**Background**

A builder of theme-park figures needs the bare mechanical frame of an animatronic dinosaur, a Dilophosaurus. Foam, silicone skin, teeth and eyes go on later. The figure stands in a stride on two legs and does not walk. It works outdoors behind a fence, but fitters and cleaners touch it. About 30 are needed a year, at a middle price.

**Goals**

- An animal 4 to 5 m long that stays under 2.5 m high in every pose.
- Seven motions, with at least these full ranges: torso nod 12°, torso swing 20°, neck nod 24°, head turn 35°, jaw 22°, both arms together 22°, tail root 25°, with the tail curling toward its tip.
- Torso, neck and tail make 6 to 10 cycles a minute, head and arms 12 to 20, the jaw 20 to 30.
- Carry 30 kg of skin: 3 kg on the head, 8 on the chest, 3 on the tail, the rest on hips and legs.
- Hold any pose when power is cut.
- Signal one fixed position in each cycle of every motion.

**Constraints**

- Floor frame within 1.8 x 0.8 m, held by four M12 floor anchors.
- Bare mass under 160 kg.
- 24 V DC from a separate control cabinet, which is not part of this job; 660 W with all motions at rated load.
- No damage from 250 N down on the skull, 100 N down on the jaw's tip, or 100 N sideways on the tail. The last 0.6 m of the tail may bend.
- Gaps between moving sections should stay above 25 mm, for fingers.
- Every drive can be exchanged without cutting the frame, and the torso must not fall while its drive is being worked on.
- Rain may seep under the skin. The figure runs through the park's opening hours.

## Design

**A long neck on one hinge**

The torso's nod decides most of this frame, so I start there. Everything ahead of the hip hangs on one cross axis. With my mass estimates, the moments are: chest frame 26 kg at 0.39 m, its skin 8 kg at 0.58 m, neck 4 kg at 0.97 m, head with skin 9 kg at 1.4 m, and about 2 kg m for waist and arms. That is some 33 kg m, or 330 N m. A fitter who leans on the skull with 250 N, 1.345 m from the axis, adds 336 N m.

A reversing gearmotor straight on the axis would have to hold all 666 N m, and it would need limit switches and reversing control. Air cylinders need a compressor and do not hold a pose when the air is off. I choose a motor that turns one way, with a crank and a rod that rock a lever. The linkage then sets the stroke, and no control fault can overrun it. A crank of 26 mm on a lever of 203 mm gives about 15° of nod and divides the torque by 7.8.

Two extension springs over the hip take part of the weight. Each pulls about 50 + 2.1 x 80 = 218 N at 0.27 m from the axis, so the pair gives about 120 N m. The drive keeps 210 N m, or 27 N m at the crank. With the fitter's weight it sees 546 x 26/203 = 70 N m, against 80 rated. Without the springs that would be 85, so they earn their place.

The same scheme serves all seven motions, with three sizes of bought worm gearmotor. The worms lock themselves, which holds the pose without brakes. Torques at the joints below are my allowances.

- Torso swing: 60 N m x 20/102 = 12 N m at the crank, 18 rated.
- Neck nod: 55 x 20/85 = 13, 18 rated.
- Head turn: 10 x 15/42 = 3.6, 6 rated.
- Jaw: 4 x 20/87 = 0.9, 6 rated.
- Arms: 5 x 15/66 = 1.1, 6 rated.
- Tail: 25 x 20/69 = 7, 18 rated.

The three small ones are wiper-type motors with a park contact inside. The four larger units have none, so an inductive switch beside each crank sees its nose pass.

**Steel that can be cut and welded thirty times a year**

Castings or a moulded body shell would need tools that 30 frames cannot pay for. A bolted aluminium frame would need a joint piece at every odd angle. I weld mild steel S235: sawn and coped tube, cold-bent rod and wire, and laser-cut plate.

The floor frame is 80 x 40 x 3 box tube, 1,600 x 640 mm. The legs are 63.5 x 3 tube in three mitred lengths. The weight falls close to the front foot; with a hand on the head I allow it 2 kN. The longest lever is at the hip's lower rail, where the thigh is held about 400 mm behind the foot and 117 mm inboard of it: 2,000 x 415/8,240 = 101 MPa. The 26.9 x 2.6 pipe that I use for hip and chest would see over 700 MPa there. Hoops of 6 mm wire and lengthwise wires of 5 mm give the body its outline and carry the skin.

The torso's two main joints run in sealed pillow blocks on 25 mm shafts of C45. Each shaft slides in through one plate of its fork, and one bolt draws its pilot home in the other, so complete sections can be hung on each other. Neck and tail have no room for such blocks: one is 140 mm long and over 70 high, while the neck's rings are 140 wide and stand 40 apart. Their hinges are pairs of welded lugs with dry bushes of 10 mm bore on shoulder screws. Lugs that must line up are welded on jig pins and reamed or tapped afterwards, since welding pulls them out of line.

**A tail that must give**

A stiff tail on one hinge would sweep but not curl. I use four hinges. The motor swings the first segment, and three crossed rods each pass the swing on to the segment behind.

The worm gives no way to a hand. With a solid rod, 100 N at 1.05 m from the root puts at least 105/0.069 x 0.020 = 30 N m on a crank rated for 18, before the curl multiplies it. So the tail's rod is a spring link. A die spring of 16.7 N/mm is preloaded by 23 mm, which keeps the link rigid up to 384 N; the running load is 25/0.069 = 360 N at mid stroke. After 28 mm more the spring reaches 852 N, or 17 N m at the crank. At one end of the swing the lever shortens to 63 mm; there 25 N m would need 400 N, and the link may give by a millimetre.

**Working under a raised torso**

Once its rod is off, nothing but the springs holds the torso. Two stops on the hip catch it 9° below mid stroke, nearly 2° beyond the running range. Before the rod comes off, an M12 screw beside the left stop is run forward against a pad on the waist, and takes the load. It then lets the torso down slowly.

**Cords, assembly and access**

A power lead and a control lead run down the front of the left leg. They come from a terminal box under the hip's floor, and one cord goes from there to each motor and each switch. Seven cords cross the waist side by side in a loop with 120 mm to spare. Those for head turn and jaw go through the neck's axis, so nodding hardly changes their length.

Each section is welded with its cage, reamed and tapped, and painted. Then come bushes, motors and cranks. Waist and chest are hung on their shafts, followed by arms, neck, head and tail, and the cords last. The cage has no hatch, so motors pass through the open ends of the sections or between the wires. The hip's side wires start at the second hoop to let the torso's motor swing out, and the jaw's motor lifts out of an open slot in its plate.

**Against the brief**

- Size: met. It is 4.5 m long, and the raised snout reaches about 2.1 m. The floor frame is 1.6 x 0.64 m, with four holes for M12.
- Mass: met by estimate, 130 kg; the first frame must be weighed.
- Ranges: met. Nod 15°, swing 24°, neck 28°, head 43°, jaw 27°, arms 27°, tail root 33°, with curl behind it.
- Pace: met at 8, 15 and 25 cycles a minute. With gearing of 300, 250 and 60 to 1, the motors run at 900 to 2,400 rpm.
- Skin: to be tested. The shares on chest and head are in the nod's torque above, but the cage has not carried its 30 kg yet.
- Pose without power, and one signal a cycle: met, by seven self-locking worms, three park contacts and four switches.
- Supply: met. 11 + 3 x 3.3 + 3 x 2.2 = 27.5 A at 24 V, or 660 W.
- 250 N on the skull: missed at the neck. The torso's drive holds it, but the standing neck unit sees (250 x 0.5 + 55) x 20/85 = 42 N m against a peak of 35. A larger unit would cure that, at more weight far forward. The neck must get one: the same motor, to spare the supply, on a gearbox that bears 60 N m standing, since with the torso nodded down it sees (250 x 0.54 + 55) x 20/82 = 46. The rod then pulls 190/0.082 = 2,300 N at 16 mm from the crank's face, and its M8 bolt must be checked for that.
- 100 N on the jaw's tip: missed narrowly at the neck, whose standing unit sees (100 x 0.99 + 55) x 20/85 = 36 N m against the same peak of 35; the larger gearbox must cure this too. The jaw itself bears it: its two bars are 12 mm thick and see 100 x 451/2/170 = 133 MPa against a yield of 235. At 10 mm they would see 100 x 451/2/98 = 230, before the jaw's own weight is added. Its drive sees (100 x 0.48 + 4) x 20/87 = 12 N m against a peak of 20.
- 100 N on the tail: missed toward both ends of the swing, else to be tested. From mid stroke the spring link largely protects the drive, but from either end of the swing its travel can run out before the tail lands on its root ring. Once it has landed I estimate about 230 MPa, with no reserve. With the wider root gap the link would need some 60 mm of travel for the tail to land first, and there is no room for one so long. So the drive must bear the push with its link run out: the curl gives a hand about 1.8 times the leverage, which asks for a gearbox that bears 70 N m standing, against 30 x 1.8 = 54, and for rod, bolts and tiller that bear 105 x 1.8/0.063 = 3,000 N.
- Finger gaps: missed. The rings at neck, head and tail root stand 40 mm apart at rest and close to about 10 at the ends of the stroke. Wider gaps would leave the skin unsupported at the folds. Only fence, foam and the drivers' overload trips guard these places. The rings must stand 60 mm apart at rest, which leaves 60 - 30 = 30, on longer lugs and with foam that bridges the folds. The tail's second hinge closes to about 20 and needs 15 more. At the back of the waist, the hip's wires run only 5 mm past their first hoop before they turn inward, which leaves about 28 to the waist's hoop; with 20 mm it would be 13. The mouth shuts to about 28 at the snout's tip. At each elbow two lugs leave only 40 - 28 = 12, and must be spread. The rest of waist and tail needs measuring.
- Motor exchange: a way out exists for each as drawn; to be tried on the first frame. The larger gearboxes at neck and tail still need their room and their way out checked.
- Torso held during work: met by prop and stops. The prop's 2.3 kN bends the hip's bow to 2,300 x 55 x 228/283/1,100 = 93 MPa, against 235.
- Rain and daily running: not met yet. Bearings are sealed, bushes run dry, and tubes are capped on top and drained below. Gearmotors and wiper plugs have no IP rating yet and need one. Bolts and main shafts are only blackened; they would rust, and need a better coat or stainless steel. Brush life, bush wear and weld fatigue must be worked out for 480 to 1,500 cycles an hour.
- Price: not costed; that must be done for 30 a year before release.

The larger gearboxes at neck and tail, the tail's stronger rod, bolts and tiller, and the wider gaps at neck, head, tail and elbows are not drawn yet; all must be made before release.

design.py (build123d, millimetres) builds the pieces and their assembly, and ends with product, the parts list, where each made piece names the folder of its shop programs. Its other words: bodies: what moves as one, the first standing still; joins: how the copies of a body hold; joints: a tree, each at 0 in the pose drawn; stops: copies that meet at the end of a range; loops: pins that close a linkage; springs: their two ends; cables: drawn only; order: each copy with the way it comes from, and how far; show: about six seconds of the product at work; carries: the load of its use; yearly: how many are made in a year; spec: the ratings, loads, sizes and flows of such a product; drives: what moves each axis; tools: tool points with their payload. Part 1 of 6:

FILE: design.py
"""Animatronic the bare welded frame with its seven crank drives and wire cage."""

import math
from collections import defaultdict
from itertools import pairwise
from typing import NamedTuple

from build123d import *


# ---------------------------------------------------------------- Sizes
# x runs aft, y to the animal's right, z up. Each section of the body is laid out in its own leaning
# frame: u aft, y across, v up. Pairs are (u, v), or (x, z) where no frame is named.

# Stock as (diameter, wall)
LEG_TUBE, PIPE_32, PIPE_20, PIPE_15, NECK_TUBE = (63.5, 3), (42.4, 3.2), (26.9, 2.6), (21.3, 2), (16, 2)
ROD_12, ROD_10, ROD_8, WIRE_6, WIRE_5, WIRE_4 = (12, 0), (10, 0), (8, 0), (6, 0), (5, 0), (4, 0)
STRIP, THIN, MEDIUM, THICK, THICKER, STOUT, HEAVY, SLAB = 3.04, 4.76, 6.35, 7.94, 9.53, 12.7, 19.05, 25.4  # plate
PIPE_R = PIPE_20[0] / 2
PIPE_BEND, WIRE_BEND, PLATE_CORNER = 54, 120, 4
SEAM, SET_DOWN = 0.05, 0.03  # root gap at a weld; how far crossing wires sink into each other
SADDLE_PLAY = 0.3  # of a plate's notch on a bent ring
HORN = 0.35  # a coped end is first sawn this part of the other pipe's radius short of its axis
CLEARANCE, PITCH = {6: 6.6, 8: 9, 10: 11, 12: 13.5}, {4: 0.7, 6: 1, 8: 1.25, 10: 1.5, 12: 1.75}
STEEL, SHAFT_STEEL, BLACK = "mild steel S235", "steel C45", "black paint"

# Base
BASE_LENGTH, BASE_WIDTH, BASE_HEIGHT, BASE_MITRE = 1600, 640, 80, 45
BOX_WIDTH, BOX_WALL, BOX_CORNER = 40, 3, 4
BASE_CROSS_X = (-80, 700)
FOOT_PLATE, RIGHT_PLATE_AT = (120, 100), (740, 265)  # the left one is let into its corner
ANCHOR_TAB, ANCHOR_HOLE_AT = 80, 24  # for four M12 floor anchors

# Legs: top and knee lie against the hip's sides (x, z); ankle (x, y, z); foot (x, y)
LEFT_TOP, LEFT_KNEE, LEFT_ANKLE, LEFT_FOOT = (500, 1280), (256, 877), (148, -225, 282), (-35, -272)
RIGHT_TOP, RIGHT_KNEE, RIGHT_ANKLE, RIGHT_FOOT = (400, 1300), (205, 728), (821, 215, 379), (752, 252)
BRIDGE_Z, BRIDGE_SOCKET = 960, 16  # the bridge ends this far from each thigh's axis, inside it
# Tubes are shut at the top, and vent and drain at the bottom
VENT, DRAIN_AT = 5, 8  # in the caps under the hip's bow, and under each boom, strut and post, so far past its seam
FOOT_DRAIN, FOOT_DRAIN_AT = 8, (-10, -30)  # through each foot plate, inside the leg's tube
BRIDGE_STAY_Y, BRIDGE_STAY_U = 90, (420, 280)

# Hip, from the nod axis
NOD_AT, HIP_LEAN = (-35, 1245), 5
HIP_Y, HIP_REAR_U, HIP_LOW_V, HIP_TOP_V = 110, 515, -155, (128, 150)
HIP_BOW_V = (-172, 175, 235)  # foot, shoulder and crown
HIP_BRACE_U, HIP_BRACE_V = 235, -25
HIP_FLOOR_U, HIP_ROOF_U, HIP_REAR_V = (80, 200, 370), 311, (-120, 115)
BOOM_Z, BOOM_Y, BOOM_INSET = 1180, 94, 10

# Waist and chest, from the nod axis
TRUNK_LEAN = 8
WAIST_U, WAIST_BOW_V, WAIST_CROSS_V = -62, (150, 222), 100
SWING_ARM_V, SWING_ARM_WIDTH = 216, 50  # outer faces of the arms that hold the swing shaft
CHEEK_NOSE, CHEEK_ROOT_V = 22, (-65, 110)  # the cheeks stiffen the waist's legs up to the cross tube
NOD_LEVER_DIP, NOD_LEVER_TOP = (25, 158), 202  # its back passes under the hip's bow and rises to the waist's
NOD_LEVER_HEEL = 25  # each side of the waist's cross tube
NOD_STOP, NOD_STOP_V = 9, -100  # without its rod the torso drops this many degrees, onto two lugs at this height
PROP_Y, PROP_V, PROP_LUG_U, PROP_PAD_R = 140, -104, -16, 15  # a screw beside the left stop props the torso for service
PROP_D, PROP_LENGTH, PROP_PARKED = 12, 80, 20  # parked, its tip stands so far out of its lug; 34 more reach the top of the stroke
CHEST_FRONT, CHEST_REAR = (-600, 82, -225, 91), (-175, 108, -165, 133)  # u, y, lowest v, highest v
CHEST_CROSS_V, CHEST_STRUT_V, STRUT_INSET = -10, -55, 7
SWING_BEARING_V, PAD_WIDTH = (85, -118), 40
SPRING_V, SPRING_Y = (262, 290), 33  # pins on the waist and on the hip
GUSSET = (90, 52)  # along the plate of the nod or neck motor, and along its cross tube

# Neck, from its nod axis; rings are (u, half width, lowest v, highest v)
NECK_AT, NECK_LEAN = (-880, 1378), 30
TURN_U = -260  # the head turns here
COLLAR_SIZE, NECK_REAR_SIZE = (25, 80, -122, 122), (-25, 70, -120, 110)
NECK_FRONT_SIZE, HEAD_RING_SIZE = (TURN_U + 25, 70, -152, 96), (TURN_U - 25, 70, -142, 86)
NECK_BAR_V, NECK_WIRE_ANGLES = -17, (25, 135)
NECK_LEVER_LAP, NECK_LEVER_NOTCH = 60, 11.5  # along the neck's top bar, and round the ring's crown

# Head
SKULL_X, SKULL_Y, SKULL_Z, SKULL_CORNER = -1380, 70, (1487, 1705), 15
SNOUT_Z, SNOUT_TIP, SNOUT_NOSE = 1660, (-1878, 1618), 30
SNOUT_BOW_X, SNOUT_BOW_RISE, SNOUT_LOOP_SIZE = -1594, 56, (8, 20)  # the loops: half width, height
SNOUT_BRACE_X, CHEEK_Z = -1450, 1600
CREST_BENDS, CREST_RADIUS = ((-1835, 1662), (-1262, 1738)), 80
CHEEK_BEND, CHEEK_V = (-1310, 1590), -35
JOWL_Z, JOWL_BEND, JOWL_ANGLE = 1505, (-1310, 1490), 120
SKULL_TOP_BEND, SKULL_LOW_BEND, HEAD_BEND = (-494, 86), (-445, -122), 60  # in the neck's frame
HEAD_STAY_U = (-400, -308)
JAW_AT, JAW_DROOP, JAW_LENGTH, JAW_NOSE = (-1405, 1503), 14, 481, 24
JAW_STRAIGHT, JAW_CROSS, JAW_TUBE_AT, JAW_HORN_SPREAD = 110, 70, 30, 30  # from the hinge
JAW_LEVER_ROOT = 16  # half its width at the jaw's tube; it stands behind the horn, and bears the rod's pull
SPLICE_X = (-1490, -1430)  # where a second wire laps the crest

# Arms: shaft and guide pivot in the trunk's frame, the rest (x, z)
ARM_SHAFT_AT, GUIDE_AT, SHOULDER_WIDTH = (-555, -150), (-628, -192), 38
ELBOW_AT, ELBOW_Y, ELBOW_PINS, ELBOW_RISE = (-652, 908), 192, 40, 8
WRIST = (-915, 160, 945)
CLAW_PATH, CLAW_BEND, CLAW_LAP, CLAW_SPLAY = ((0, 0), (105, 0), (92, 118), (5, 128)), 50, 22, 14
ARM_SHAFT_D, HUB_D, HUB_LENGTH, HUB_PLAY = 15, 28, 16, 1
CROSS_PIN_D, CROSS_PIN_WALL, CROSS_PIN_SLOT = 5, 1, 0.6  # ISO 8752 through each hub: it shears at 130 N m, and the drive gives 88 at most

# Tail hinges: x, middle z, half width, half height of the outer ring
TAIL_HINGES = ((970, 1181, 100, 133), (1295, 1155, 85, 119), (1585, 1117, 70, 101), (1840, 1085, 55, 80))
TAIL_END, TAIL_WIRE_ANGLES = (2070, 1050, 38, 55), (45, 135)
TAIL_TIP, TAIL_STRIP_WIDTH = (2623, 980), 35
DIAGONAL_STEP, DIAGONAL_ANGLE = 12, 12  # a diagonal starts this far from the side bar, and ends at this angle from the crown
POST_GAP = 0.6  # between the root post's sawn ends and the ring's crowns: its rims meet the curve beside them

# Cage hoops: (u, half width, lowest v, highest v); wires lie at these angles from the crown
SHOULDER_BOW_SIZE, SHOULDER_BOW_FOOT = (CHEST_FRONT[0], 125, -190, 160), -110
BREAST_BOW_SIZE = (CHEST_FRONT[0], 58, -310, 0)
CHEST_HOOP_SIZES = ((-400, 160, -325, 215), (CHEST_REAR[0], 185, -312, 268))
WAIST_HOOP_SIZE = (WAIST_U, 190, -295, 288)
HIP_HOOP_SIZES = ((40.5, 205, -312, 305), (230, 205, -340, 318), (HIP_REAR_U, 205, -345, 275), (660, 175, -290, 235), (800, 135, -190, 200))
WIRE_ANGLES = {"back": 0, "upper": 42, "shoulder": 80, "side": 90, "flank": 100, "lower": 150, "belly": 180}
THROAT_BEND = (-800, 1062)
BACK_WIRE_SKEW = 8  # degrees to the right on the chest's last hoop, so that the swing shaft passes it
OVERHANG, WIRE_END = (5, 48), 2.5  # of hip and chest wires; the foam bridges the gap at the waist
TUCK, TUCK_ANGLE, TUCK_BEND = 16, 50, 10  # there the free ends turn inward, so that they cut neither hand nor skin
FLANK_V, BUTT_DROP = -100, 25  # a hoop's butt joint lies this far below the side wire
STAND_OFF_V, WAIST_STAND_OFF_V, HIP_STAND_OFF_V = (15, -90), (60, -60), (90, -60)

# Pivots: a bushed lug turns on a shoulder screw in a tapped lug
LUG_R, LUG_REACH, LUG_PLAY = 14, 20, 0.5  # the play, each way, of an arm's single lug
FORK_PLAY = 2  # between the flanges of two pivots in line: each welded span may be 1 off (ISO 13920 A)
BUSH_FLANGE, BUSH_LENGTH, BUSH_GRIP = 1, 9, 0.04  # sold this much over its H7 seat
SHOULDER_LENGTH, KNUCKLE_LENGTH = 10, 16  # in a fork the long shoulder keeps the head off the bush, so that only flanges bear
SHOULDER_THREAD, SHOULDER_NECK = 13, (6.25, 2.8)
PIVOT_BUSH, ARM_BUSH = (10, 12, 18), (ARM_SHAFT_D, 17, 23)  # bore, seat, flange
RING_STEP = 10  # the ring with the bushed lugs lies this far outside the other one

# Main shafts: each slides through one plate of its fork, and one bolt draws its pilot home in the other
MAIN_SHAFT_D, PILOT_D, PILOT_PLAY = 25, 18, 0.1
SHAFT_TAP, SHAFT_TAP_DEPTH, SHAFT_DRILL_DEPTH = 10, 22, 27
SHAFT_SPARE, DRAW = 3, 0.5  # the free end stands out so far; a bolted end stops so far short of its washer
MAIN_SHAFT_PLAY, ARM_SHAFT_PLAY = 0.02, 0.04
SPACER_PIPE, SPACER_FLOAT = (33.7, 4), 0.25  # between each bearing's inner ring and the fork, sawn to the gap as welded
CHAMFER, LEAD_IN, DRILL_POINT = 0.8, 0.5, 0.3  # a drill's point is this part of its diameter long


class RodEnd(NamedTuple):
    """A bought female rod end, bolted on a spacer so that its rod passes over the crank's shaft."""

    d: int  # bore of the ball, bolt, and thread of the rod
    ball: tuple  # diameter, width
    eye: tuple  # diameter, width
    reach: float  # from the ball's centre to the end of the shank
    shank: tuple  # diameter, length of its thread
    hexagon: tuple  # across flats, length
    engaged: float  # of the rod; half a turn sets the link's length
    jam_nut: float
    spacer: tuple  # diameter, length
    nose: float  # radius of a crank or lever round the bolt

    @property
    def rise(self):
        return self.spacer[1] + self.ball[1] / 2


M8_END = RodEnd(8, (15.88, 12), (22, 9), 36, (12.5, 16), (14, 5), 13, 4, (13, 10), 12)
M12_END = RodEnd(12, (22.23, 16), (30, 12), 50, (17.5, 22), (19, 6.5), 18, 6, (20, 11), 17)  # for the torso's nod
LOW_END = M8_END._replace(spacer=(16, 1.6))  # at the neck's lever and on the tail's crossed links, which pass no shaft: on an ISO 7089 washer
PIN_D, CRANK_NOSE = M8_END.d, M8_END.nose
SPACER_PLAY, KEY_PLAY = 0.2, 0.3
LINK_LUG_REACH, LONG_LUG_REACH, LINK_LUG_ROOT, LINK_LUG_SLANT = 30, 70, 7, 35  # slanted toward the hinge, so that the swing is even
TAIL_LINK_RISES = (24, 14, 14)  # of each crossed link's lugs, above the middle of the hinge behind
LINK_LUG_TOE, LINK_LUG_BACK = 12, 10  # a tail lug spans its ring: its depth at the ends, and behind the ring at its bolt
BOOM_LAP = 50  # the first lies so far between the side booms

# The tail's rod is a spring link: a die spring lies preloaded between two washers, which bear both on the rod's nuts and on the
# barrel's ends. It is rigid to 384 N; then it gives either way, and reaches 850 N (17 N m at the crank) at full travel
DIE_SPRING, LINK_TRAVEL = (24.4, 13.4, 104), 28  # ISO 10243 for a hole of 25: outside, inside, fitted length
BARREL_D, BARREL_BORE, BARREL_LIP = 32, 25, (17.5, 2.5)  # the lip's hole passes the nut and the rod end's shank
BARREL_THREAD, BARREL_TAP_DEPTH, BARREL_RELIEF = (27, 2, 12), 16, (24, 4)  # the plug's diameter, pitch and length; its relief
PLUNGER_LENGTH, BARREL_POCKET, BARREL_FLOOR, TOMMY_HOLE = 139, 17, 4, 5
STUD_LENGTH, STUD_RELIEF = 20, (6, 2.5)

BLOCK_HEIGHT, BLOCK_LENGTH, BLOCK_WIDTH, BLOCK_BOLTS, BLOCK_FOOT = 36.5, 140, 38, 105, 15
BLOCK_HUB, BLOCK_BODY, BLOCK_SEAT, BLOCK_SLOT = 34.5, 23, 52, (18, 13)
INSERT_WIDTH, INSERT_RIM, INSERT_LENGTH, INSERT_SHORT, GRUB_END = 17, 37, 34.1, 14.3, 5

# Balance springs
SPRING_OUTER, SPRING_WIRE = 32, 4
SPRING_PIN_D, SPRING_PIN_LENGTH, SPRING_GROOVE_D, SPRING_GROOVE = 14, 86, 10, 5

# Fasteners
HEXAGON = {6: (10, 4), 8: (13, 5.3), 10: (16, 6.4), 12: (18, 7.5)}  # ISO 4017: across flats, head height
WASHER, M8_WASHER = (10.5, 20, 2), (8.4, 16, 1.6)  # ISO 7089: bore, outside, thickness
LARGE_WASHER = {6: (6.4, 18, 1.6), 8: (8.4, 24, 2), 10: (10.5, 30, 2.5)}  # ISO 7093
M8_NUT, LOCK_COLLAR = 6.8, (12.2, 10.4, 2.4)  # ISO 4032; the collar of ISO 7040 on top of that: two diameters, height

# Terminal box: it hangs under the hip's floor, its lid down; in its own frame x runs forward and z down
TERMINAL_BOX, LID_HEIGHT, CASE_WALL, CASE_CORNER = (150, 200, 60), 15, 3, 8
CASE_POST, TERMINAL_SCREWS, LID_SCREWS = 14, 168, (134, 184)  # a boss for each screw
LID_SCREW, LID_SCREW_HEAD, LID_CLEARANCE = (4, 25), (8, 3.1), 4.5  # ISO 7045
DIN_RAIL, TERMINAL, TERMINAL_COUNT, END_STOP = (35, 7.5), (48, 5.2, 40), 25, 9  # top-hat rail IEC 60715; a terminal's length, pitch, height
PLUG_D, PLUG_LENGTH, LEAD_D, CORD_D, NOD_CORD_D, SENSOR_CORD_D = 32, 85, 12, 7, 9, 4


class Gland(NamedTuple):
    """A cable gland EN 62444, with its lock nut inside the wall."""

    hexagon: tuple  # across flats, height
    height: float  # to the top of its cap
    nut: tuple  # across flats, height


M12_GLAND, M16_GLAND, M20_GLAND = Gland((15, 5), 21, (18, 5)), Gland((19, 5.5), 23, (22, 5)), Gland((25, 6.5), 27, (26, 6))
GLAND_FOR = {SENSOR_CORD_D: M12_GLAND, CORD_D: M16_GLAND, NOD_CORD_D: M16_GLAND, LEAD_D: M20_GLAND}
GLAND_ROWS, GLAND_PLAY = (18, 44), 0.2  # two staggered rows keep neighbours 33 apart or more, for the spanner
# For the front, rear and left wall: its angle from x, the glands' pitch along it, and their cables from left to right or front to rear
GLAND_WALLS = (
    (0, 21, {"swing sensor": SENSOR_CORD_D, "arm": CORD_D, "swing": CORD_D, "turn": CORD_D, "jaw": CORD_D, "neck sensor": SENSOR_CORD_D, "neck": CORD_D}),
    (180, -42, {"nod": NOD_CORD_D, "nod sensor": SENSOR_CORD_D, "tail": CORD_D, "tail sensor": SENSOR_CORD_D}),
    (-90, -80, {"control": LEAD_D, "power": LEAD_D}),
)


class Tie(NamedTuple):
    """Holds two cables side by side along a bar, each at this angle from the middle; or one, at no angle."""

    bar: float
    cable: float
    angle: float

    @property
    def rise(self):
        return (self.bar + self.cable) / 2 + 0.3


TIE_STRAP, TIE_HEAD = (4.8, 1.3), (5, 8, 8)
LEG_TIE, STRUT_TIE, NECK_TIE, HEAD_TIE = Tie(LEG_TUBE[0], LEAD_D, 10), Tie(PIPE_15[0], CORD_D, 16), Tie(NECK_TUBE[0], CORD_D, 20), Tie(ROD_10[0], CORD_D, 0)
SHIN_TIES_Z, FOOT_TIES_Z = (800, 590, 400), (235, 150)
# The cords cross the waist side by side, with 120 to spare: they rise from the box to a crest ahead of the nod shaft, and hang in a loop
CORD_RISE, CORD_CREST = (-1, -146), (-31, -15)
CORD_LOOP_U, CORD_LOOP_V, CORD_LOOP_ANGLE = (-82, -172), -76, 66  # the loop hangs clear of the swing pad's edge
STRUT_TIE_U, NECK_TIE_U, HEAD_TIE_V = 110, -145, -10  # in the neck's frame: on each side of its two hinges
PLUGS_AT = ((130, -385), (-235, 125))
SOCKET_D, SOCKET_LENGTH, SOCKET_PAD, SOCKET_INSET = 17, 8, 4, 22  # M17 x 1 power socket on a worm unit's motor
ANGLE_PLUG = (21, 21, 30)  # coupling nut, and height and length of the barrel
FLAT_SOCKET, FLAT_NOSE, FLAT_PLUG_LENGTH = (12, 16, 24), (8, 12, 9), 14  # on a wiper's cover: height, width, length
BARB, BARB_AT, LATCH = 0.6, 7, (1.2, 6)  # on that socket; the plug's latch: thickness, width

# Park sensors: an inductive switch M8 x 1 sees the nose of each worm unit's crank pass
SENSOR_D, SENSOR_LENGTH, SENSOR_SLEEVE, SENSOR_GAP, FINE_PITCH = 8, 30, (5.5, 6), 1, 1
SENSOR_RISE, SENSOR_LUG_GAP, SENSOR_LUG_R = 18, 10, 9  # above the motor's plate; from the crank to the lug


class Gearmotor(NamedTuple):
    """A bought worm gearmotor. Its mounting face is z = 0, its shaft points to +z and its motor to +x."""

    shaft: float
    key: tuple  # width, and reach from the axis; a wiper shaft has a cone instead
    screw: int
    screws: int
    circle: float
    plate: float  # that it is screwed to
    seat: float  # of the crank, above the mounting face
    crank: float  # thickness
    case: tuple  # radius round the wheel, depth
    worm: float  # offset of the motor's axis along y
    motor: tuple  # diameter, and its two ends along x
    spigot: float = 0  # centres a worm box in its plate
    end_bolt: int = 0  # holds the crank on a keyed shaft


WIPER = Gearmotor(10, (), 6, 3, 50.8, THIN, 11, THICKER, (41, 50), 32, (60, 50, 152))
WORM_30 = Gearmotor(14, (5, 9), 6, 4, 65, THICK, 14, HEAVY, (40, 63), -30, (63, 50, 190), 55, 6)  # the face of an NMRV 030
WORM_50 = Gearmotor(25, (8, 15.5), 8, 4, 85, THICK, 5.5, SLAB, (60, 85), 50, (80, 75, 265), 70, 10)  # the face of an NMRV 050
SPIGOT_HEIGHT, SPIGOT_PLAY, END_TAP_DEPTH = 3, 0.3, {6: 16, 10: SHAFT_TAP_DEPTH}
NOD_CRANK_STEP = (19, 9.5)  # from this radius on, the arm is milled so much thinner than the hub, to pass the motor's bolts
COVER, COVER_SCREW, RIB = 2.5, (7, 3), 2.5  # on the gearmotors' cases: a cover's thickness, its screw heads, a rib's width
WIPER_BOSS, WIPER_BOSS_D, WIPER_STUD, MOTOR_TAP, SET_SCREW = 20, 13, 8.5, 14, (6, 8)
# A wiper's crank is drawn onto the shaft's knurled cone by a lock nut on a hardened washer, sunk so that the rod passes over it
CONE_D, CONE_TAPER, CONE_KNURL, NUT_RECESS = 11, 1 / 3, (24, 0.5), (16.5, 3.5)  # at the crank's underside; the knurl's grooves: number, width

# Drives: where the gearmotor's shaft stands, the crank's throw, and the lever's pin
CRANK_ANGLE = 85  # to its rod, at mid stroke
NOD_MOTOR, NOD_THROW, NOD_PIN = (280, 25, 15), 26, (125, 160)  # hip's frame
SWING_MOTOR, WORM_THROW, SWING_PIN = (-350, 38), 20, (-285, -75)  # (u, y)
NECK_MOTOR, NECK_MOTOR_DIP, NECK_PIN, NECK_CRANK_ANGLE = (-440, 13), 15, (5, 85), -90  # trunk's frame; the pin in the neck's
TURN_MOTOR, WIPER_THROW = (-80, -22), 15  # (u, y)
JAW_MOTOR, JAW_THROW, JAW_PIN, JAW_CRANK_ANGLE = (-364, -55), 20, (-1364, 1580), 44
ARM_MOTOR, ARM_MOTOR_DIP, ARM_PIN = (-505, -55), 20, (-490, -160)
TAIL_MOTOR = (740, -30)  # (x, y)
NOD_PLATE_CORNERS = ((172, HIP_LOW_V), (398, HIP_LOW_V), (340, 72), (220, 72))
NECK_PLATE_CORNERS = ((CHEST_FRONT[0], -36), (-398, -36), (-398, 62), (-470, 62), (CHEST_FRONT[0], 16))
CHEST_PLATE_CORNERS = ((-520, -110), (CHEST_FRONT[0], -110), (CHEST_FRONT[0], -30), (-545, -30), (-535, 0), (-470, 0), (-440, -42), (-315, -100))
CHEST_PLATE_FOOT_U, CHEST_PLATE_HEEL = (-315, -440), (-490, -160)
MOTOR_PLATE_WIDTH, WORM_PLATE_WIDTH = 90, 100
JAW_SLOT = (13, -15)  # width, and lean between two bolts; open upward, so that the jaw's motor lifts out over the cheek rail

# ---------------------------------------------------------------- Sawn and bent stock

X, Y, Z = Vector(1, 0, 0), Vector(0, 1, 0), Vector(0, 0, 1)
SIDES = (-1, 1)  # left, right
STANDING, HANGING = (Align.CENTER, Align.CENTER, Align.MIN), (Align.CENTER, Align.CENTER, Align.MAX)


def leaning(origin, lean):
    """A section's frame, nose up by lean."""
    return Plane((origin[0], 0, origin[1]), x_dir=X.rotate(Axis.Y, lean), z_dir=Z.rotate(Axis.Y, lean))


WORLD, HIP, TRUNK, NECK = Plane.XY, leaning(NOD_AT, HIP_LEAN), leaning(NOD_AT, TRUNK_LEAN), leaning(NECK_AT, NECK_LEAN)


def at(frame, u, y, v):
    return frame.origin + frame.x_dir * u + frame.y_dir * y + frame.z_dir * v


def spot(pair, y=0, frame=WORLD):
    return at(frame, pair[0], y, pair[1])


def mirrored(point):
    return Vector(point.X, -point.Y, point.Z)


def square_to(way, axis):
    """The part of a direction that is square to an axis."""
    return (way - axis * way.dot(axis)).normalized()


def facing(origin, z_dir, x_dir):
    return Plane(origin, x_dir=square_to(x_dir, z_dir), z_dir=z_dir)


def flat(plane, *points):
    """Points as they lie in a plate's sketch."""
    return [((point - plane.origin).dot(plane.x_dir), (point - plane.origin).dot(plane.y_dir)) for point in points]


def hole_saw(diameter):
    return math.ceil(2 * diameter) / 2


class Seat(NamedTuple):
    """A place on a rod or pipe where another is welded: its centre, direction, diameter and outer side."""

    point: Vector
    way: Vector
    d: float
    out: Vector = Z


def setback(inward, diameter, seat):
    """How far a square end stops short of the axis of the rod that it butts against."""
    cos = abs(inward.dot(seat.way))
    return (seat.d / 2 + diameter / 2 * cos + SEAM) / math.sqrt(1 - cos * cos)


class Member:
    """A length of stock. It starts at its own origin along X; plane is where that lies in the frame."""

    @property
    def place(self):
        return self.plane.location

    @property
    def pair(self):
        """The member's place, and that of the same piece on the other side."""
        origin, x_dir, y_dir = (mirrored(v) for v in (self.plane.origin, self.plane.x_dir, self.plane.y_dir))
        return [self.place, Plane(origin, x_dir=x_dir, z_dir=x_dir.cross(y_dir)).location]

    def own(self, way):
        return Vector(way.dot(self.plane.x_dir), way.dot(self.plane.y_dir), way.dot(self.plane.z_dir))


class Bar(Member):
    """A straight pipe or rod between two nodes. Its ends are square until they are mitred, coped or butted."""

    def __init__(self, start, end, stock):
        self.start, self.end, (self.d, self.wall) = start, end, stock
        self.way, self.length = (end - start).normalized(), (end - start).length
        self.ends = ((start, self.way), (end, -self.way))
        self.cuts = list(self.ends)  # a point of each sawn face, and its normal into the bar
        self.bores = []  # hole-saw cuts: centre, direction, diameter, depth
        self.drains = []  # holes in one wall: the point on the axis, and the way out

    @property
    def plane(self):
        guides = [way for _, way, _, _ in self.bores] + [normal for _, normal in self.cuts] + [Z, Y]
        toward = next(way for way in guides if self.way.cross(way).length > 1e-4)
        return Plane(self.start, x_dir=self.way, z_dir=self.way.cross(toward))

    def where(self, value, axis="X", frame=WORLD):
        """The point of the centre line that has this coordinate in a frame."""
        first, last = (getattr(frame.to_local_coords(node), axis) for node in (self.start, self.end))
        return self.start + (self.end - self.start) * ((value - first) / (last - first))

    def seat(self, point):
        return Seat(point, self.way, self.d)

    def each_end(self, given):
        return [(k, *self.ends[k], item) for k, item in enumerate(given) if item is not None]

    def mitred(self, start=None, end=None):
        """Sawn to meet the bar that runs on to the node given."""
        for k, node, inward, other in self.each_end((start, end)):
            self.cuts[k] = (node, (inward - (other - node).normalized()).normalized())
        return self

    def flush(self, start=None, end=None):
        """Sawn to lie on a face: its normal, and its distance from the node."""
        for k, node, inward, (normal, distance) in self.each_end((start, end)):
            normal = normal * math.copysign(1, normal.dot(inward))
            self.cuts[k] = (node + inward * (distance / normal.dot(inward)), normal)
        return self

    def coped(self, start=None, end=None):
        """Sawn and notched to sit on a pipe, or on the two pipes of a corner."""
        for k, node, inward, pipes in self.each_end((start, end)):
            pipes = pipes if isinstance(pipes, tuple) else (pipes,)
            normal = square_to(inward, pipes[0].way)
            self.cuts[k] = (node + inward * (HORN * pipes[0].d / 2 / normal.dot(inward)), normal)
            self.bores += [(node, pipe.way, hole_saw(pipe.d), 2 * self.d / normal.dot(inward) + pipe.d) for pipe in pipes]
        return self

    def butted(self, start=None, end=None):
        for k, node, inward, seat in self.each_end((start, end)):
            self.cuts[k] = (node + inward * setback(inward, self.d, seat), inward)
        return self

    def capped(self, normal, distance):
        """A coped pipe whose far end is shut by a cap that lies on a face. It drains at its lower end."""
        self.flush(end=(normal, distance + STRIP))
        self.cap = facing(self.cuts[1][0], -self.cuts[1][1], Y)
        node, inward = min(self.ends, key=lambda end: round(end[0].Z))
        self.drains.append((node + inward * (self.bores[0][2] / 2 + DRAIN_AT), square_to(-Z, self.way)))
        return self

    def socketed(self, node, inward, diameter):
        """With a hole in one wall for another pipe's end."""
        self.bores.append((node + inward * (self.d / 2), inward, hole_saw(diameter), self.d))
        return self


def between(start, end, stock):
    """A straight rod that butts on two seats."""
    return Bar(start.point, end.point, stock).butted(start, end)


def corner(before, point, after, radius):
    """A bend: where it starts, its middle, where it ends."""
    back, on = (before - point).normalized(), (after - point).normalized()
    half = math.radians(180 - back.get_angle(on)) / 2
    leg, sag = radius * math.tan(half), radius * (1 / math.cos(half) - 1)
    return point + back * leg, point + (back + on).normalized() * sag, point + on * leg


class Bent(Member):
    """A pipe, rod or wire bent through corner points; an end that is a Seat butts on it."""

    def __init__(self, points, stock, radius):
        self.d, self.wall = stock
        self.points = [p.point if isinstance(p, Seat) else p for p in points]
        for end, near in ((0, 1), (-1, -2)):
            if isinstance(points[end], Seat):
                inward = (self.points[near] - self.points[end]).normalized()
                self.points[end] += inward * setback(inward, self.d, points[end])
        first, second, third = self.points[:3]
        self.plane = Plane(first, x_dir=second - first, z_dir=(second - first).cross(third - second))
        self.radii = radius if isinstance(radius, tuple) else (radius,) * (len(points) - 2)
        self.bends = [corner(*self.points[k : k + 3], r) for k, r in enumerate(self.radii)]

    def run(self, k):
        """The straight from corner k to the next."""
        return Bar(self.points[k], self.points[k + 1], (self.d, self.wall))

    def crown(self, k, out=Z):
        """The seat at the middle of bend k."""
        first, middle, last = self.bends[k]
        return Seat(middle, (last - first).normalized(), self.d, out)


class Hoop(Bent):
    """A ring across the body: half circles above and below, straight sides. With feet it is a bow, open at that height.
    A ring's ends are butt-welded on its left side, drop below the middle; it is drawn closed"""

    def __init__(self, frame, size, stock, radius=None, feet=None, upward=True, drop=0):
        self.frame, (self.u, self.half, self.low, self.high) = frame, size
        y = self.half
        if feet is None:
            butt = (-y, (self.low + self.high) / 2 - drop)
            path = [butt, (-y, self.high), (y, self.high), (y, self.low), (-y, self.low), butt]
        else:
            far = self.high if upward else self.low
            path = [(-y, feet), (-y, far), (y, far), (y, feet)]
        super().__init__([at(frame, self.u, *p) for p in path], stock, radius or y)

    def seat(self, angle, side=-1, v=None, inset=0):
        """The place at an angle from the crown; at 90 degrees, the straight side at height v."""
        if v is None:
            v = self.high - self.half if angle < 90 else self.low + self.half if angle > 90 else (self.low + self.high) / 2
        out = self.frame.z_dir * math.cos(math.radians(angle)) + Y * (side * math.sin(math.radians(angle)))
        return Seat(at(self.frame, self.u, 0, v) + out * (self.half - inset), out.cross(self.frame.x_dir), self.d, out)

    def above(self, y):
        """The place on the upper half circle that lies over y."""
        return self.seat(math.degrees(math.asin(abs(y) / self.half)), math.copysign(1, y))

    @property
    def face(self):
        return self.frame.x_dir, self.d / 2 + SEAM


def laid(stations, free_end=None, radius=WIRE_BEND, stock=WIRE_5):
    """A wire laid over seats from outside, so that it touches each; a plain point is a free bend.
    free_end: the first (0) or last (-1) end overhangs its seat and turns inward."""
    seats = {k: s for k, s in enumerate(stations) if isinstance(s, Seat)}
    points = [s.point + s.out * s.d if k in seats else s for k, s in enumerate(stations)]
    for _ in range(6):
        ways = [(b - a).normalized() for a, b in pairwise(points)]
        for k, seat in seats.items():
            normal = seat.way.cross(ways[max(k - 1, 0)] + ways[min(k, len(ways) - 1)]).normalized()
            sag = points[k] - corner(*points[k - 1 : k + 2], radius)[1] if 0 < k < len(ways) else Vector()
            points[k] = seat.point + normal * math.copysign((seat.d + stock[0]) / 2 - SET_DOWN, normal.dot(seat.out)) + sag
    radii = (radius,) * (len(points) - 2)
    for end, onward in ((0, -ways[0]), (-1, ways[-1])):
        points[end] += onward * (OVERHANG[end] if end == free_end else WIRE_END)
        if end == free_end:
            turn = math.radians(TUCK_ANGLE)
            tip = points[end] + (onward * math.cos(turn) - square_to(stations[end].out, onward) * math.sin(turn)) * TUCK
            points, radii = ([*points, tip], (*radii, TUCK_BEND)) if end else ([tip, *points], (TUCK_BEND, *radii))
    return Bent(points, stock, radii)


def nose(root, tip, radius):
    """The corner point of a narrow U whose leg starts at root and whose round end reaches tip."""
    middle = Vector(root.X, 0, root.Z)
    reach, half = (tip - middle).length - radius, abs(root.Y)
    taper = math.atan2(half, reach) - math.asin(radius / math.hypot(half, reach))
    return middle + (tip - middle).normalized() * (reach + radius / math.sin(taper))


def sawn(bar):
    with BuildPart() as piece:
        with BuildSketch(Plane.YZ.offset(-2 * bar.d)):
            Circle(bar.d / 2)
            if bar.wall:
                Circle(bar.d / 2 - bar.wall, mode=Mode.SUBTRACT)
        extrude(amount=bar.length + 4 * bar.d)
        for point, normal in bar.cuts:
            split(bisect_by=Plane(bar.own(point - bar.start), z_dir=bar.own(normal)))
        for centre, way, diameter, depth in bar.bores:
            with Locations(Plane(bar.own(centre - bar.start), z_dir=bar.own(way))):
                Cylinder(diameter / 2, depth, mode=Mode.SUBTRACT)
        for centre, way in bar.drains:
            with Locations(Plane(bar.own(centre - bar.start), z_dir=bar.own(way))):
                Cylinder(VENT / 2, bar.d, align=STANDING, mode=Mode.SUBTRACT)
    return piece.part


def bent(wire):
    bends = [[wire.own(point - wire.points[0]) for point in bend] for bend in wire.bends]
    stops = [Vector(), *(point for first, _, last in bends for point in (first, last)), wire.own(wire.points[-1] - wire.points[0])]
    with BuildPart() as piece:
        with BuildLine() as path:
            for start, end in zip(stops[::2], stops[1::2]):
                if (end - start).length > 0.01:
                    Line(start, end)
            for bend in bends:
                ThreePointArc(*bend)
        with BuildSketch(Plane.YZ):
            Circle(wire.d / 2)
            if wire.wall:
                Circle(wire.d / 2 - wire.wall, mode=Mode.SUBTRACT)
        sweep(path=path.wire())
    return piece.part


def sawn_box(length, mitre):
    """The base's box tube along X, its outer side toward -y."""
    with BuildPart() as piece:
        with BuildSketch(Plane.YZ):
            RectangleRounded(BOX_WIDTH, BASE_HEIGHT, BOX_CORNER)
            RectangleRounded(BOX_WIDTH - 2 * BOX_WALL, BASE_HEIGHT - 2 * BOX_WALL, BOX_CORNER - BOX_WALL, mode=Mode.SUBTRACT)
        extrude(amount=length / 2 + BOX_WIDTH, both=True)
        for end in SIDES:
            split(bisect_by=Plane((end * length / 2, 0, 0), z_dir=(-end, -math.tan(math.radians(mitre)), 0)))
    return piece.part


# ---------------------------------------------------------------- Base and legs

RAIL_X, RAIL_Y = (BASE_LENGTH - BOX_WIDTH) / 2, (BASE_WIDTH - BOX_WIDTH) / 2  # centre lines
INNER_X, INNER_Y = RAIL_X - BOX_WIDTH / 2, RAIL_Y - BOX_WIDTH / 2
BASE_RAIL_PLACES = [Location((0, side * RAIL_Y, BASE_HEIGHT / 2), (0, 0, 90 + 90 * side)) for side in SIDES]
BASE_END_PLACES = [Location((side * RAIL_X, 0, BASE_HEIGHT / 2), (0, 0, 90 * side)) for side in SIDES]
BASE_CROSS_PLACES = [Location((x, 0, BASE_HEIGHT / 2), (0, 0, 90)) for x in BASE_CROSS_X]
FOOT_PLATE_PLACES = [
    Pos(BASE_CROSS_X[0] + (BOX_WIDTH + FOOT_PLATE[0]) / 2, FOOT_PLATE[1] / 2 - INNER_Y, BASE_HEIGHT - MEDIUM),
    Location((*RIGHT_PLATE_AT, BASE_HEIGHT + MEDIUM), (0, 180, 0)),  # turned over, so that its drain lies between the base's tubes
]
ANCHOR_X = BASE_CROSS_X[1] - BOX_WIDTH / 2
ANCHOR_PLACES = [
    Location((x, y, 0), (0, 0, 90 * k))
    for k, (x, y) in enumerate(((-INNER_X, -INNER_Y), (ANCHOR_X, -INNER_Y), (ANCHOR_X, INNER_Y), (-INNER_X, INNER_Y)))
]


def leg(side, top, knee, ankle, foot):
    """Thigh, shin and foot, mitred to each other."""
    y = side * (HIP_Y + PIPE_R + LEG_TUBE[0] / 2 + SEAM)
    top, knee, ankle, foot = spot(top, y), spot(knee, y), Vector(ankle), Vector(*foot, BASE_HEIGHT + (MEDIUM if side > 0 else 0))
    return (
        Bar(top, knee, LEG_TUBE).mitred(end=ankle),
        Bar(knee, ankle, LEG_TUBE).mitred(top, foot),
        Bar(ankle, foot, LEG_TUBE).mitred(knee).flush(end=(Z, 0)),
    )


LEFT_THIGH, LEFT_SHIN, LEFT_PASTERN = leg(-1, LEFT_TOP, LEFT_KNEE, LEFT_ANKLE, LEFT_FOOT)
RIGHT_THIGH, RIGHT_SHIN, RIGHT_PASTERN = leg(1, RIGHT_TOP, RIGHT_KNEE, RIGHT_ANKLE, RIGHT_FOOT)
THIGH_CAPS = [facing(thigh.start, -thigh.way, Y) for thigh in (LEFT_THIGH, RIGHT_THIGH)]
BRIDGE = Bar(LEFT_THIGH.where(BRIDGE_Z, "Z"), RIGHT_THIGH.where(BRIDGE_Z, "Z"), PIPE_32)
BRIDGE.flush((BRIDGE.way, BRIDGE_SOCKET), (BRIDGE.way, BRIDGE_SOCKET))
LEFT_THIGH.socketed(*BRIDGE.ends[0], BRIDGE.d)
RIGHT_THIGH.socketed(*BRIDGE.ends[1], BRIDGE.d)

# ---------------------------------------------------------------- Hip and tail boom (members are given on the left side)

HIP_FRONT_U = BLOCK_HEIGHT + THICK / 2


def bow(frame, u, foot, shoulder, crown):
    path = ((-HIP_Y, foot), (-HIP_Y, shoulder), (0, crown), (HIP_Y, shoulder), (HIP_Y, foot))
    return Bent([at(frame, u, y, v) for y, v in path], PIPE_20, PIPE_BEND)


def cross_tube(point, pipes):
    """From a point on the left side to its twin on the right."""
    twins = tuple(Bar(mirrored(pipe.start), mirrored(pipe.end), PIPE_20) for pipe in pipes)
    return Bar(point, mirrored(point), PIPE_20).coped(pipes, twins)


HIP_BOW = bow(HIP, HIP_FRONT_U, *HIP_BOW_V)
BOW_CAPS = [facing(HIP_BOW.points[end], -HIP.z_dir, Y) for end in (0, -1)]
HIP_FRONT_TOP, HIP_REAR_TOP = at(HIP, HIP_FRONT_U, -HIP_Y, HIP_TOP_V[0]), at(HIP, HIP_REAR_U, -HIP_Y, HIP_TOP_V[1])
HIP_FRONT_LOW, HIP_REAR_LOW = at(HIP, HIP_FRONT_U, -HIP_Y, HIP_LOW_V), at(HIP, HIP_REAR_U, -HIP_Y, HIP_LOW_V)
HIP_TOP_RAIL = Bar(HIP_FRONT_TOP, HIP_REAR_TOP, PIPE_20).coped(HIP_BOW.run(0)).mitred(end=HIP_REAR_LOW)
HIP_LOW_RAIL = Bar(HIP_FRONT_LOW, HIP_REAR_LOW, PIPE_20).coped(HIP_BOW.run(0)).mitred(end=HIP_REAR_TOP)
HIP_POST = Bar(HIP_REAR_LOW, HIP_REAR_TOP, PIPE_20).mitred(HIP_FRONT_LOW, HIP_FRONT_TOP)
HIP_BRACE = Bar(HIP_TOP_RAIL.where(HIP_BRACE_U, "X", HIP), HIP_POST.where(HIP_BRACE_V, "Z", HIP), PIPE_20).coped(HIP_TOP_RAIL, HIP_POST)
HIP_FLOOR_TUBES = [cross_tube(HIP_LOW_RAIL.where(u, "X", HIP), (HIP_LOW_RAIL,)) for u in HIP_FLOOR_U]
HIP_REAR_TUBES = [cross_tube(HIP_POST.where(v, "Z", HIP), (HIP_POST,)) for v in HIP_REAR_V]
HIP_ROOF_TUBE = cross_tube(HIP_TOP_RAIL.where(HIP_ROOF_U, "X", HIP), (HIP_TOP_RAIL,))
LEFT_STAY, RIGHT_STAY = (
    Bar(BRIDGE.where(side * BRIDGE_STAY_Y, "Y"), at(HIP, u, side * HIP_Y, HIP_LOW_V), PIPE_20).coped(BRIDGE, HIP_LOW_RAIL)
    for side, u in zip(SIDES, BRIDGE_STAY_U)
)
HIP_SPRING_POST = Bar(HIP_ROOF_TUBE.where(0, "Y"), at(HIP, HIP_ROOF_U, 0, SPRING_V[1]), PIPE_20)
HIP_SPRING_POST.coped(HIP_ROOF_TUBE).capped(HIP.z_dir, SPRING_PIN_D / 2)
NOD_BEARING_Y = HIP_Y - PIPE_R - PAD_WIDTH / 2 - SEAM
NOD_PADS = [facing(at(HIP, BLOCK_HEIGHT, side * NOD_BEARING_Y, 0), HIP.x_dir, HIP.z_dir) for side in SIDES]
TRAY = facing(at(HIP, sum(HIP_FLOOR_U[:2]) / 2, 0, HIP_LOW_V - PIPE_R), -HIP.z_dir, -HIP.x_dir)


def tail_ring(x, z, half_width, half_height, stock=ROD_10):
    return Hoop(WORLD, (x, half_width, z - half_height, z + half_height), stock)


TAIL_GAP = LUG_REACH + ROD_10[0] / 2  # from a hinge to the ring on each side of it
ROOT_RING = tail_ring(TAIL_HINGES[0][0] - LUG_REACH - ROD_12[0] / 2, *TAIL_HINGES[0][1:], ROD_12)
TAIL_OUTER_RINGS = [ROOT_RING, *(tail_ring(x - TAIL_GAP, z, y, h) for x, z, y, h in TAIL_HINGES[1:]), tail_ring(*TAIL_END)]
TAIL_INNER_RINGS = [tail_ring(x + TAIL_GAP, z, y, h - RING_STEP) for x, z, y, h in TAIL_HINGES]
UPPER_BOOM = Bar(HIP_REAR_TUBES[1].where(0, "Y"), ROOT_RING.seat(0, inset=STRUT_INSET).point, PIPE_15).coped(HIP_REAR_TUBES[1]).capped(*ROOT_RING.face)
LOWER_BOOM = Bar(BRIDGE.where(0, "Y"), ROOT_RING.seat(180, inset=BOOM_INSET).point, PIPE_20).coped(BRIDGE).capped(*ROOT_RING.face)
SIDE_BOOM = Bar(HIP_POST.where(BOOM_Z, "Z"), Vector(ROOT_RING.u, -BOOM_Y, BOOM_Z), PIPE_15).coped(HIP_POST).capped(*ROOT_RING.face)
RIGHT_BOOM = Bar(mirrored(SIDE_BOOM.start), mirrored(SIDE_BOOM.end), PIPE_15).coped(HIP_POST).capped(*ROOT_RING.face)

# ---------------------------------------------------------------- Waist: it nods on the hip, and the chest swings on it

WAIST_BACK_U = WAIST_U + PIPE_R + SEAM
WAIST_BOW = bow(TRUNK, WAIST_U, 0, *WAIST_BOW_V)
WAIST_BOW_PLACES = [WAIST_BOW.place, bow(TRUNK, WAIST_U, 0, *(-v for v in WAIST_BOW_V)).place]
WAIST_TUBE = cross_tube(at(TRUNK, WAIST_U, -HIP_Y, WAIST_CROSS_V), (WAIST_BOW.run(0),))
WAIST_SPRING_POST = Bar(WAIST_BOW.crown(1).point, at(TRUNK, WAIST_U, 0, SPRING_V[0]), PIPE_15)
WAIST_SPRING_POST.coped((WAIST_BOW.crown(1),)).capped(TRUNK.z_dir, SPRING_PIN_D / 2)
SPRING_PINS = [facing(post.end, Y, X) for post in (WAIST_SPRING_POST, HIP_SPRING_POST)]
# The two plates of a fork: first the face that the shaft's shoulder meets, then the face where the shaft goes in
CHEEKS = [facing(at(TRUNK, 0, side * HIP_Y + THICK / 2, 0), Y, -TRUNK.x_dir) for side in SIDES]
SWING_U = CHEST_REAR[0] - THICK / 2 - BLOCK_HEIGHT
SWING_ARMS = [facing(at(TRUNK, SWING_U, 0, v), TRUNK.z_dir, TRUNK.x_dir) for v in (STOUT - SWING_ARM_V, SWING_ARM_V)]
SWING_ARM_REACH = WAIST_U - PIPE_R - SEAM - SWING_U
# The legs of the waist's lower bow land on the stops. For work on the nod's drive, wherever that has stopped, the prop screw is run
# forward to the pad on the left leg until the rod is slack (2.3 kN at most); it then lets the torso down onto the stops, or lifts it
STOP_NOSE = at(leaning(NOD_AT, TRUNK_LEAN - NOD_STOP), WAIST_U + PIPE_R + LUG_R, 0, NOD_STOP_V)
NOD_STOPS = [facing(STOP_NOSE + Y * (side * HIP_Y + STOUT / 2), Y, HIP.x_dir) for side in SIDES]
PROP_LUG, PROP_PAD = (facing(at(TRUNK, u, -PROP_Y, PROP_V), TRUNK.x_dir, Y) for u in (PROP_LUG_U + STOUT, WAIST_U + STOUT / 2))
# The spacer tubes stand on the bearings' inner rings; the lower one on the swing shaft carries the chest
NOD_RING_Y = NOD_BEARING_Y + INSERT_LENGTH - INSERT_SHORT
UPPER_RING_V, LOWER_RING_V = SWING_BEARING_V[0] + INSERT_SHORT, SWING_BEARING_V[1] - INSERT_SHORT


def spacer_tube(start, way, length):
    return Bar(start, start + way * round(length, 1), SPACER_PIPE)


NOD_SPACER = spacer_tube(at(TRUNK, 0, -NOD_RING_Y, 0), -Y, HIP_Y - THICK / 2 - NOD_RING_Y - SPACER_FLOAT)
UPPER_SPACER = spacer_tube(at(TRUNK, SWING_U, 0, UPPER_RING_V), TRUNK.z_dir, SWING_ARM_V - THICK - UPPER_RING_V - SPACER_FLOAT)
LOWER_SPACER = spacer_tube(at(TRUNK, SWING_U, 0, LOWER_RING_V), -TRUNK.z_dir, SWING_ARM_V - STOUT + LOWER_RING_V)

# ---------------------------------------------------------------- Chest

FRONT_LOW, FRONT_TOP = (at(TRUNK, CHEST_FRONT[0], -CHEST_FRONT[1], v) for v in CHEST_FRONT[2:])
REAR_LOW, REAR_TOP = (at(TRUNK, CHEST_REAR[0], -CHEST_REAR[1], v) for v in CHEST_REAR[2:])
CHEST_FRONT_POST = Bar(FRONT_LOW, FRONT_TOP, PIPE_20).mitred(REAR_LOW, REAR_TOP)
CHEST_REAR_POST = Bar(REAR_LOW, REAR_TOP, PIPE_20).mitred(FRONT_LOW, FRONT_TOP)
CHEST_TOP_RAIL = Bar(FRONT_TOP, REAR_TOP, PIPE_20).mitred(FRONT_LOW, REAR_LOW)
CHEST_LOW_RAIL = Bar(FRONT_LOW, REAR_LOW, PIPE_20).mitred(FRONT_TOP, REAR_TOP)
FRONT_TOP_TUBE = cross_tube(FRONT_TOP, (CHEST_FRONT_POST, CHEST_TOP_RAIL))
FRONT_LOW_TUBE = cross_tube(FRONT_LOW, (CHEST_FRONT_POST, CHEST_LOW_RAIL))
REAR_TOP_TUBE = cross_tube(REAR_TOP, (CHEST_REAR_POST, CHEST_TOP_RAIL))
REAR_LOW_TUBE = cross_tube(REAR_LOW, (CHEST_REAR_POST, CHEST_LOW_RAIL))
FRONT_MIDDLE_TUBE = cross_tube(CHEST_FRONT_POST.where(CHEST_CROSS_V, "Z", TRUNK), (CHEST_FRONT_POST,))
SWING_PAD = facing(at(TRUNK, CHEST_REAR[0] - THICK / 2, 0, 0), TRUNK.x_dir, Y)

COLLAR = Hoop(NECK, COLLAR_SIZE, ROD_10)


def collar_strut(point, pipe, angle):
    return Bar(point, COLLAR.seat(angle, inset=STRUT_INSET).point, PIPE_15).coped(pipe).capped(*COLLAR.face)


TOP_STRUT = collar_strut(FRONT_TOP_TUBE.where(0, "Y"), FRONT_TOP_TUBE, 0)
LOW_STRUT = collar_strut(FRONT_LOW_TUBE.where(0, "Y"), FRONT_LOW_TUBE, 180)
LEFT_STRUT = collar_strut(CHEST_FRONT_POST.where(CHEST_STRUT_V, "Z", TRUNK), CHEST_FRONT_POST, 90)
RIGHT_STRUT = Bar(mirrored(LEFT_STRUT.start), mirrored(LEFT_STRUT.end), PIPE_15).coped(CHEST_FRONT_POST).capped(*COLLAR.face)

# ---------------------------------------------------------------- Neck, head and jaw

NECK_REAR_RING, NECK_FRONT_RING, HEAD_RING = (Hoop(NECK, size, ROD_10) for size in (NECK_REAR_SIZE, NECK_FRONT_SIZE, HEAD_RING_SIZE))


def neck_member(angle, stock, v=None):
    return between(NECK_REAR_RING.seat(angle, v=v), NECK_FRONT_RING.seat(angle, v=v), stock)


NECK_TOP_BAR, NECK_LOW_BAR = neck_member(0, ROD_10), neck_member(180, ROD_12)
NECK_SIDE_BAR = neck_member(90, NECK_TUBE, NECK_BAR_V)
NECK_UPPER_WIRE, NECK_LOWER_WIRE = map(neck_member, NECK_WIRE_ANGLES, (WIRE_6, WIRE_5))

SKULL = Hoop(WORLD, (SKULL_X, SKULL_Y, *SKULL_Z), ROD_10, SKULL_CORNER)
SKULL_LOW, SKULL_TOP = (Seat(Vector(SKULL_X, 0, z), Y, SKULL.d) for z in SKULL_Z)


def skull_post(z, side=-1):
    return Seat(Vector(SKULL_X, side * SKULL_Y, z), Z, SKULL.d)


SKULL_TOP_RAIL = Bent([SKULL_TOP, spot(SKULL_TOP_BEND, 0, NECK), HEAD_RING.seat(0)], ROD_10, 2 * HEAD_BEND)
SKULL_LOW_RAIL = Bent([SKULL_LOW, spot(SKULL_LOW_BEND, 0, NECK), HEAD_RING.seat(180)], ROD_10, HEAD_BEND)
CHEEK_RAIL = Bent([skull_post(CHEEK_Z), spot(CHEEK_BEND, -SKULL_Y), HEAD_RING.seat(90, v=CHEEK_V)], ROD_8, 2 * HEAD_BEND)
JOWL_WIRE = Bent([skull_post(JOWL_Z), spot(JOWL_BEND, -SKULL_Y), HEAD_RING.seat(JOWL_ANGLE)], WIRE_5, 2 * HEAD_BEND)
FRONT_STAY, REAR_STAY = (
    between(*(rail.run(1).seat(rail.run(1).where(u, "X", NECK)) for rail in (SKULL_LOW_RAIL, SKULL_TOP_RAIL)), ROD_8) for u in HEAD_STAY_U
)
SNOUT = Bent([skull_post(SNOUT_Z), nose(skull_post(SNOUT_Z).point, spot(SNOUT_TIP), SNOUT_NOSE), skull_post(SNOUT_Z, 1)], ROD_8, SNOUT_NOSE)
SNOUT_SIDES = SNOUT.run(0), SNOUT.run(1)
SNOUT_BRACE = Bar(SNOUT_SIDES[0].where(SNOUT_BRACE_X), skull_post(CHEEK_Z).point, ROD_8)
SNOUT_BRACE.flush(*[(square_to(SNOUT_BRACE.way, way), rod.d / 2 + SEAM) for way, rod in ((SNOUT_SIDES[0].way, SNOUT), (Z, SKULL))])
SNOUT_SEATS = [side.seat(side.where(SNOUT_BOW_X)) for side in SNOUT_SIDES]
SNOUT_BOW = Bent([SNOUT_SEATS[0], Vector(SNOUT_BOW_X, 0, SNOUT_SEATS[0].point.Z + SNOUT_BOW_RISE), SNOUT_SEATS[1]], WIRE_5, SKULL_CORNER)
LOOP_FRAME = facing(SNOUT_SEATS[0].point, square_to(Z, SNOUT_SEATS[0].way), SNOUT_SEATS[0].way.cross(Z)).offset(-(SNOUT.d + WIRE_4[0]) / 2)
SNOUT_LOOP = Hoop(LOOP_FRAME, (0, SNOUT_LOOP_SIZE[0], -SNOUT_LOOP_SIZE[1], 0), WIRE_4)
CREST = laid([SNOUT.crown(0, Z - X), spot(CREST_BENDS[0]), SNOUT_BOW.crown(0), SKULL_TOP, spot(CREST_BENDS[1]), HEAD_RING.seat(0)], radius=CREST_RADIUS)
CREST_SPLICE = Bar(*(CREST.run(2).where(x) - Y * (CREST.d - SET_DOWN) for x in SPLICE_X), WIRE_5)

JAW = leaning(JAW_AT, -JAW_DROOP)
JAW_Y = SKULL_Y - RING_STEP
JAW_KNEE = at(JAW, -JAW_STRAIGHT, -JAW_Y, 0)
JAW_HALF = [at(JAW, -LUG_REACH, -JAW_Y, 0), JAW_KNEE]
JAW_BAR = Bent([*JAW_HALF, nose(JAW_KNEE, at(JAW, -JAW_LENGTH, 0, 0), JAW_NOSE), *map(mirrored, JAW_HALF[::-1])], ROD_12, (HEAD_BEND, JAW_NOSE, HEAD_BEND))
JAW_CROSS_BAR = between(*(Seat(at(JAW, -JAW_CROSS, side * JAW_Y, 0), JAW.x_dir, JAW_BAR.d) for side in SIDES), ROD_10)
JAW_TUBE = Bar(*(at(JAW, -JAW_TUBE_AT, side * JAW_Y, 0) for side in SIDES), NECK_TUBE).coped(JAW_BAR.run(0), JAW_BAR.run(0))

# ---------------------------------------------------------------- Tail


class TailSegment:
    """Two rings joined by four bars, a hoop half way, and wires laid over all three.
    The side bars run between the heights of the links' lugs, whose pull would else twist the rings.
    Two diagonals lead the pull on the left of the front ring to the hinge behind; the last two segments need none."""

    def __init__(self, front, rear, heights):
        self.front, self.rear = front, rear
        self.side = Bar(*(ring.seat(90, v=z).point for ring, z in zip((front, rear), heights)), ROD_10).flush(front.face, rear.face)
        self.top, self.low = (between(front.seat(angle), rear.seat(angle), ROD_10) for angle in (0, 180))
        self.rising, self.falling = (
            Bar(front.seat(90, v=heights[0] + way * DIAGONAL_STEP).point, rear.seat(90 - way * (90 - DIAGONAL_ANGLE)).point, ROD_8).flush(front.face, rear.face)
            for way in (1, -1)
        )
        x, lift = (front.u + rear.u) / 2, (ROD_10[0] + WIRE_6[0]) / 2
        low, high = self.low.where(x).Z - lift / self.low.way.X, self.top.where(x).Z + lift / self.top.way.X
        self.hoop = Hoop(WORLD, (x, (front.half + rear.half) / 2 + lift / math.cos(math.atan2(self.side.way.Y, self.side.way.X)), low, high), WIRE_6)
        self.upper, self.lower = (laid([ring.seat(angle) for ring in (front, self.hoop, rear)]) for angle in TAIL_WIRE_ANGLES)


TAIL_PLATE_Z = BOOM_Z - THICK / 2
TAIL_LUG_Z = [TAIL_PLATE_Z + WORM_30.seat + WORM_30.crank, *(z + rise for (_, z, _, _), rise in zip(TAIL_HINGES[1:], TAIL_LINK_RISES))]  # tapped faces
SIDE_BAR_Z = [*(z - THICK / 2 for z in TAIL_LUG_Z), TAIL_HINGES[-1][1], TAIL_END[1]]
TAIL = [TailSegment(*ends) for ends in zip(TAIL_INNER_RINGS, TAIL_OUTER_RINGS[1:], zip(SIDE_BAR_Z, SIDE_BAR_Z[2:]))]
ROOT_POST = Bar(*(TAIL[0].front.seat(angle).point for angle in (180, 0)), PIPE_15)  # it carries the drive's pull to the hinge
ROOT_POST.flush(*[(square_to(Z, bar.way), bar.d / 2 + POST_GAP) for bar in (TAIL[0].low, TAIL[0].top)])
TAIL_POST = Bar(*(TAIL[-1].rear.seat(angle, inset=-ROD_10[0] / 2).point + X * (ROD_10[0] + SEAM) for angle in (180, 0)), ROD_10)
STRIP_PLANE = facing(Vector(TAIL_POST.start.X + TAIL_POST.d / 2, STRIP / 2, TAIL_END[1]), -Y, X)

# ---------------------------------------------------------------- Cage

SHOULDER_BOW = Hoop(TRUNK, SHOULDER_BOW_SIZE, WIRE_6, feet=SHOULDER_BOW_FOOT)  # open below, where the arms swing
BREAST_BOW = Hoop(TRUNK, BREAST_BOW_SIZE, WIRE_6, feet=CHEST_FRONT[2] - PIPE_R - SEAM, upward=False)
CHEST_HOOPS = [Hoop(TRUNK, size, WIRE_6, drop=BUTT_DROP) for size in CHEST_HOOP_SIZES]
WAIST_HOOP = Hoop(TRUNK, WAIST_HOOP_SIZE, WIRE_6)
HIP_HOOPS = [Hoop(HIP, size, WIRE_6, drop=BUTT_DROP) for size in HIP_HOOP_SIZES]


def chest_wire(name, side=-1):
    angle = WIRE_ANGLES[name]
    first = SHOULDER_BOW.seat(90, side, FLANK_V) if name == "flank" else (BREAST_BOW if angle > 120 else SHOULDER_BOW).seat(angle, side)
    throat = [spot(THROAT_BEND)] if name == "belly" else []
    last = CHEST_HOOPS[1].seat(BACK_WIRE_SKEW, 1) if name == "back" else CHEST_HOOPS[1].seat(angle, side)
    return laid([COLLAR.seat(angle, side), *throat, first, CHEST_HOOPS[0].seat(angle, side), last], free_end=-1)


def hip_wire(name, side=-1):
    """The side wires start at the second hoop: for repair, the nod gearmotor is swung out end-on through that gap."""
    hoops = HIP_HOOPS[1:] if name == "side" else HIP_HOOPS
    return laid([hoop.seat(WIRE_ANGLES[name], side) for hoop in (*hoops, ROOT_RING)], free_end=0)


CHEST_WIRES, HIP_WIRES = ({(name, side): wire(name, side) for name in WIRE_ANGLES for side in SIDES} for wire in (chest_wire, hip_wire))
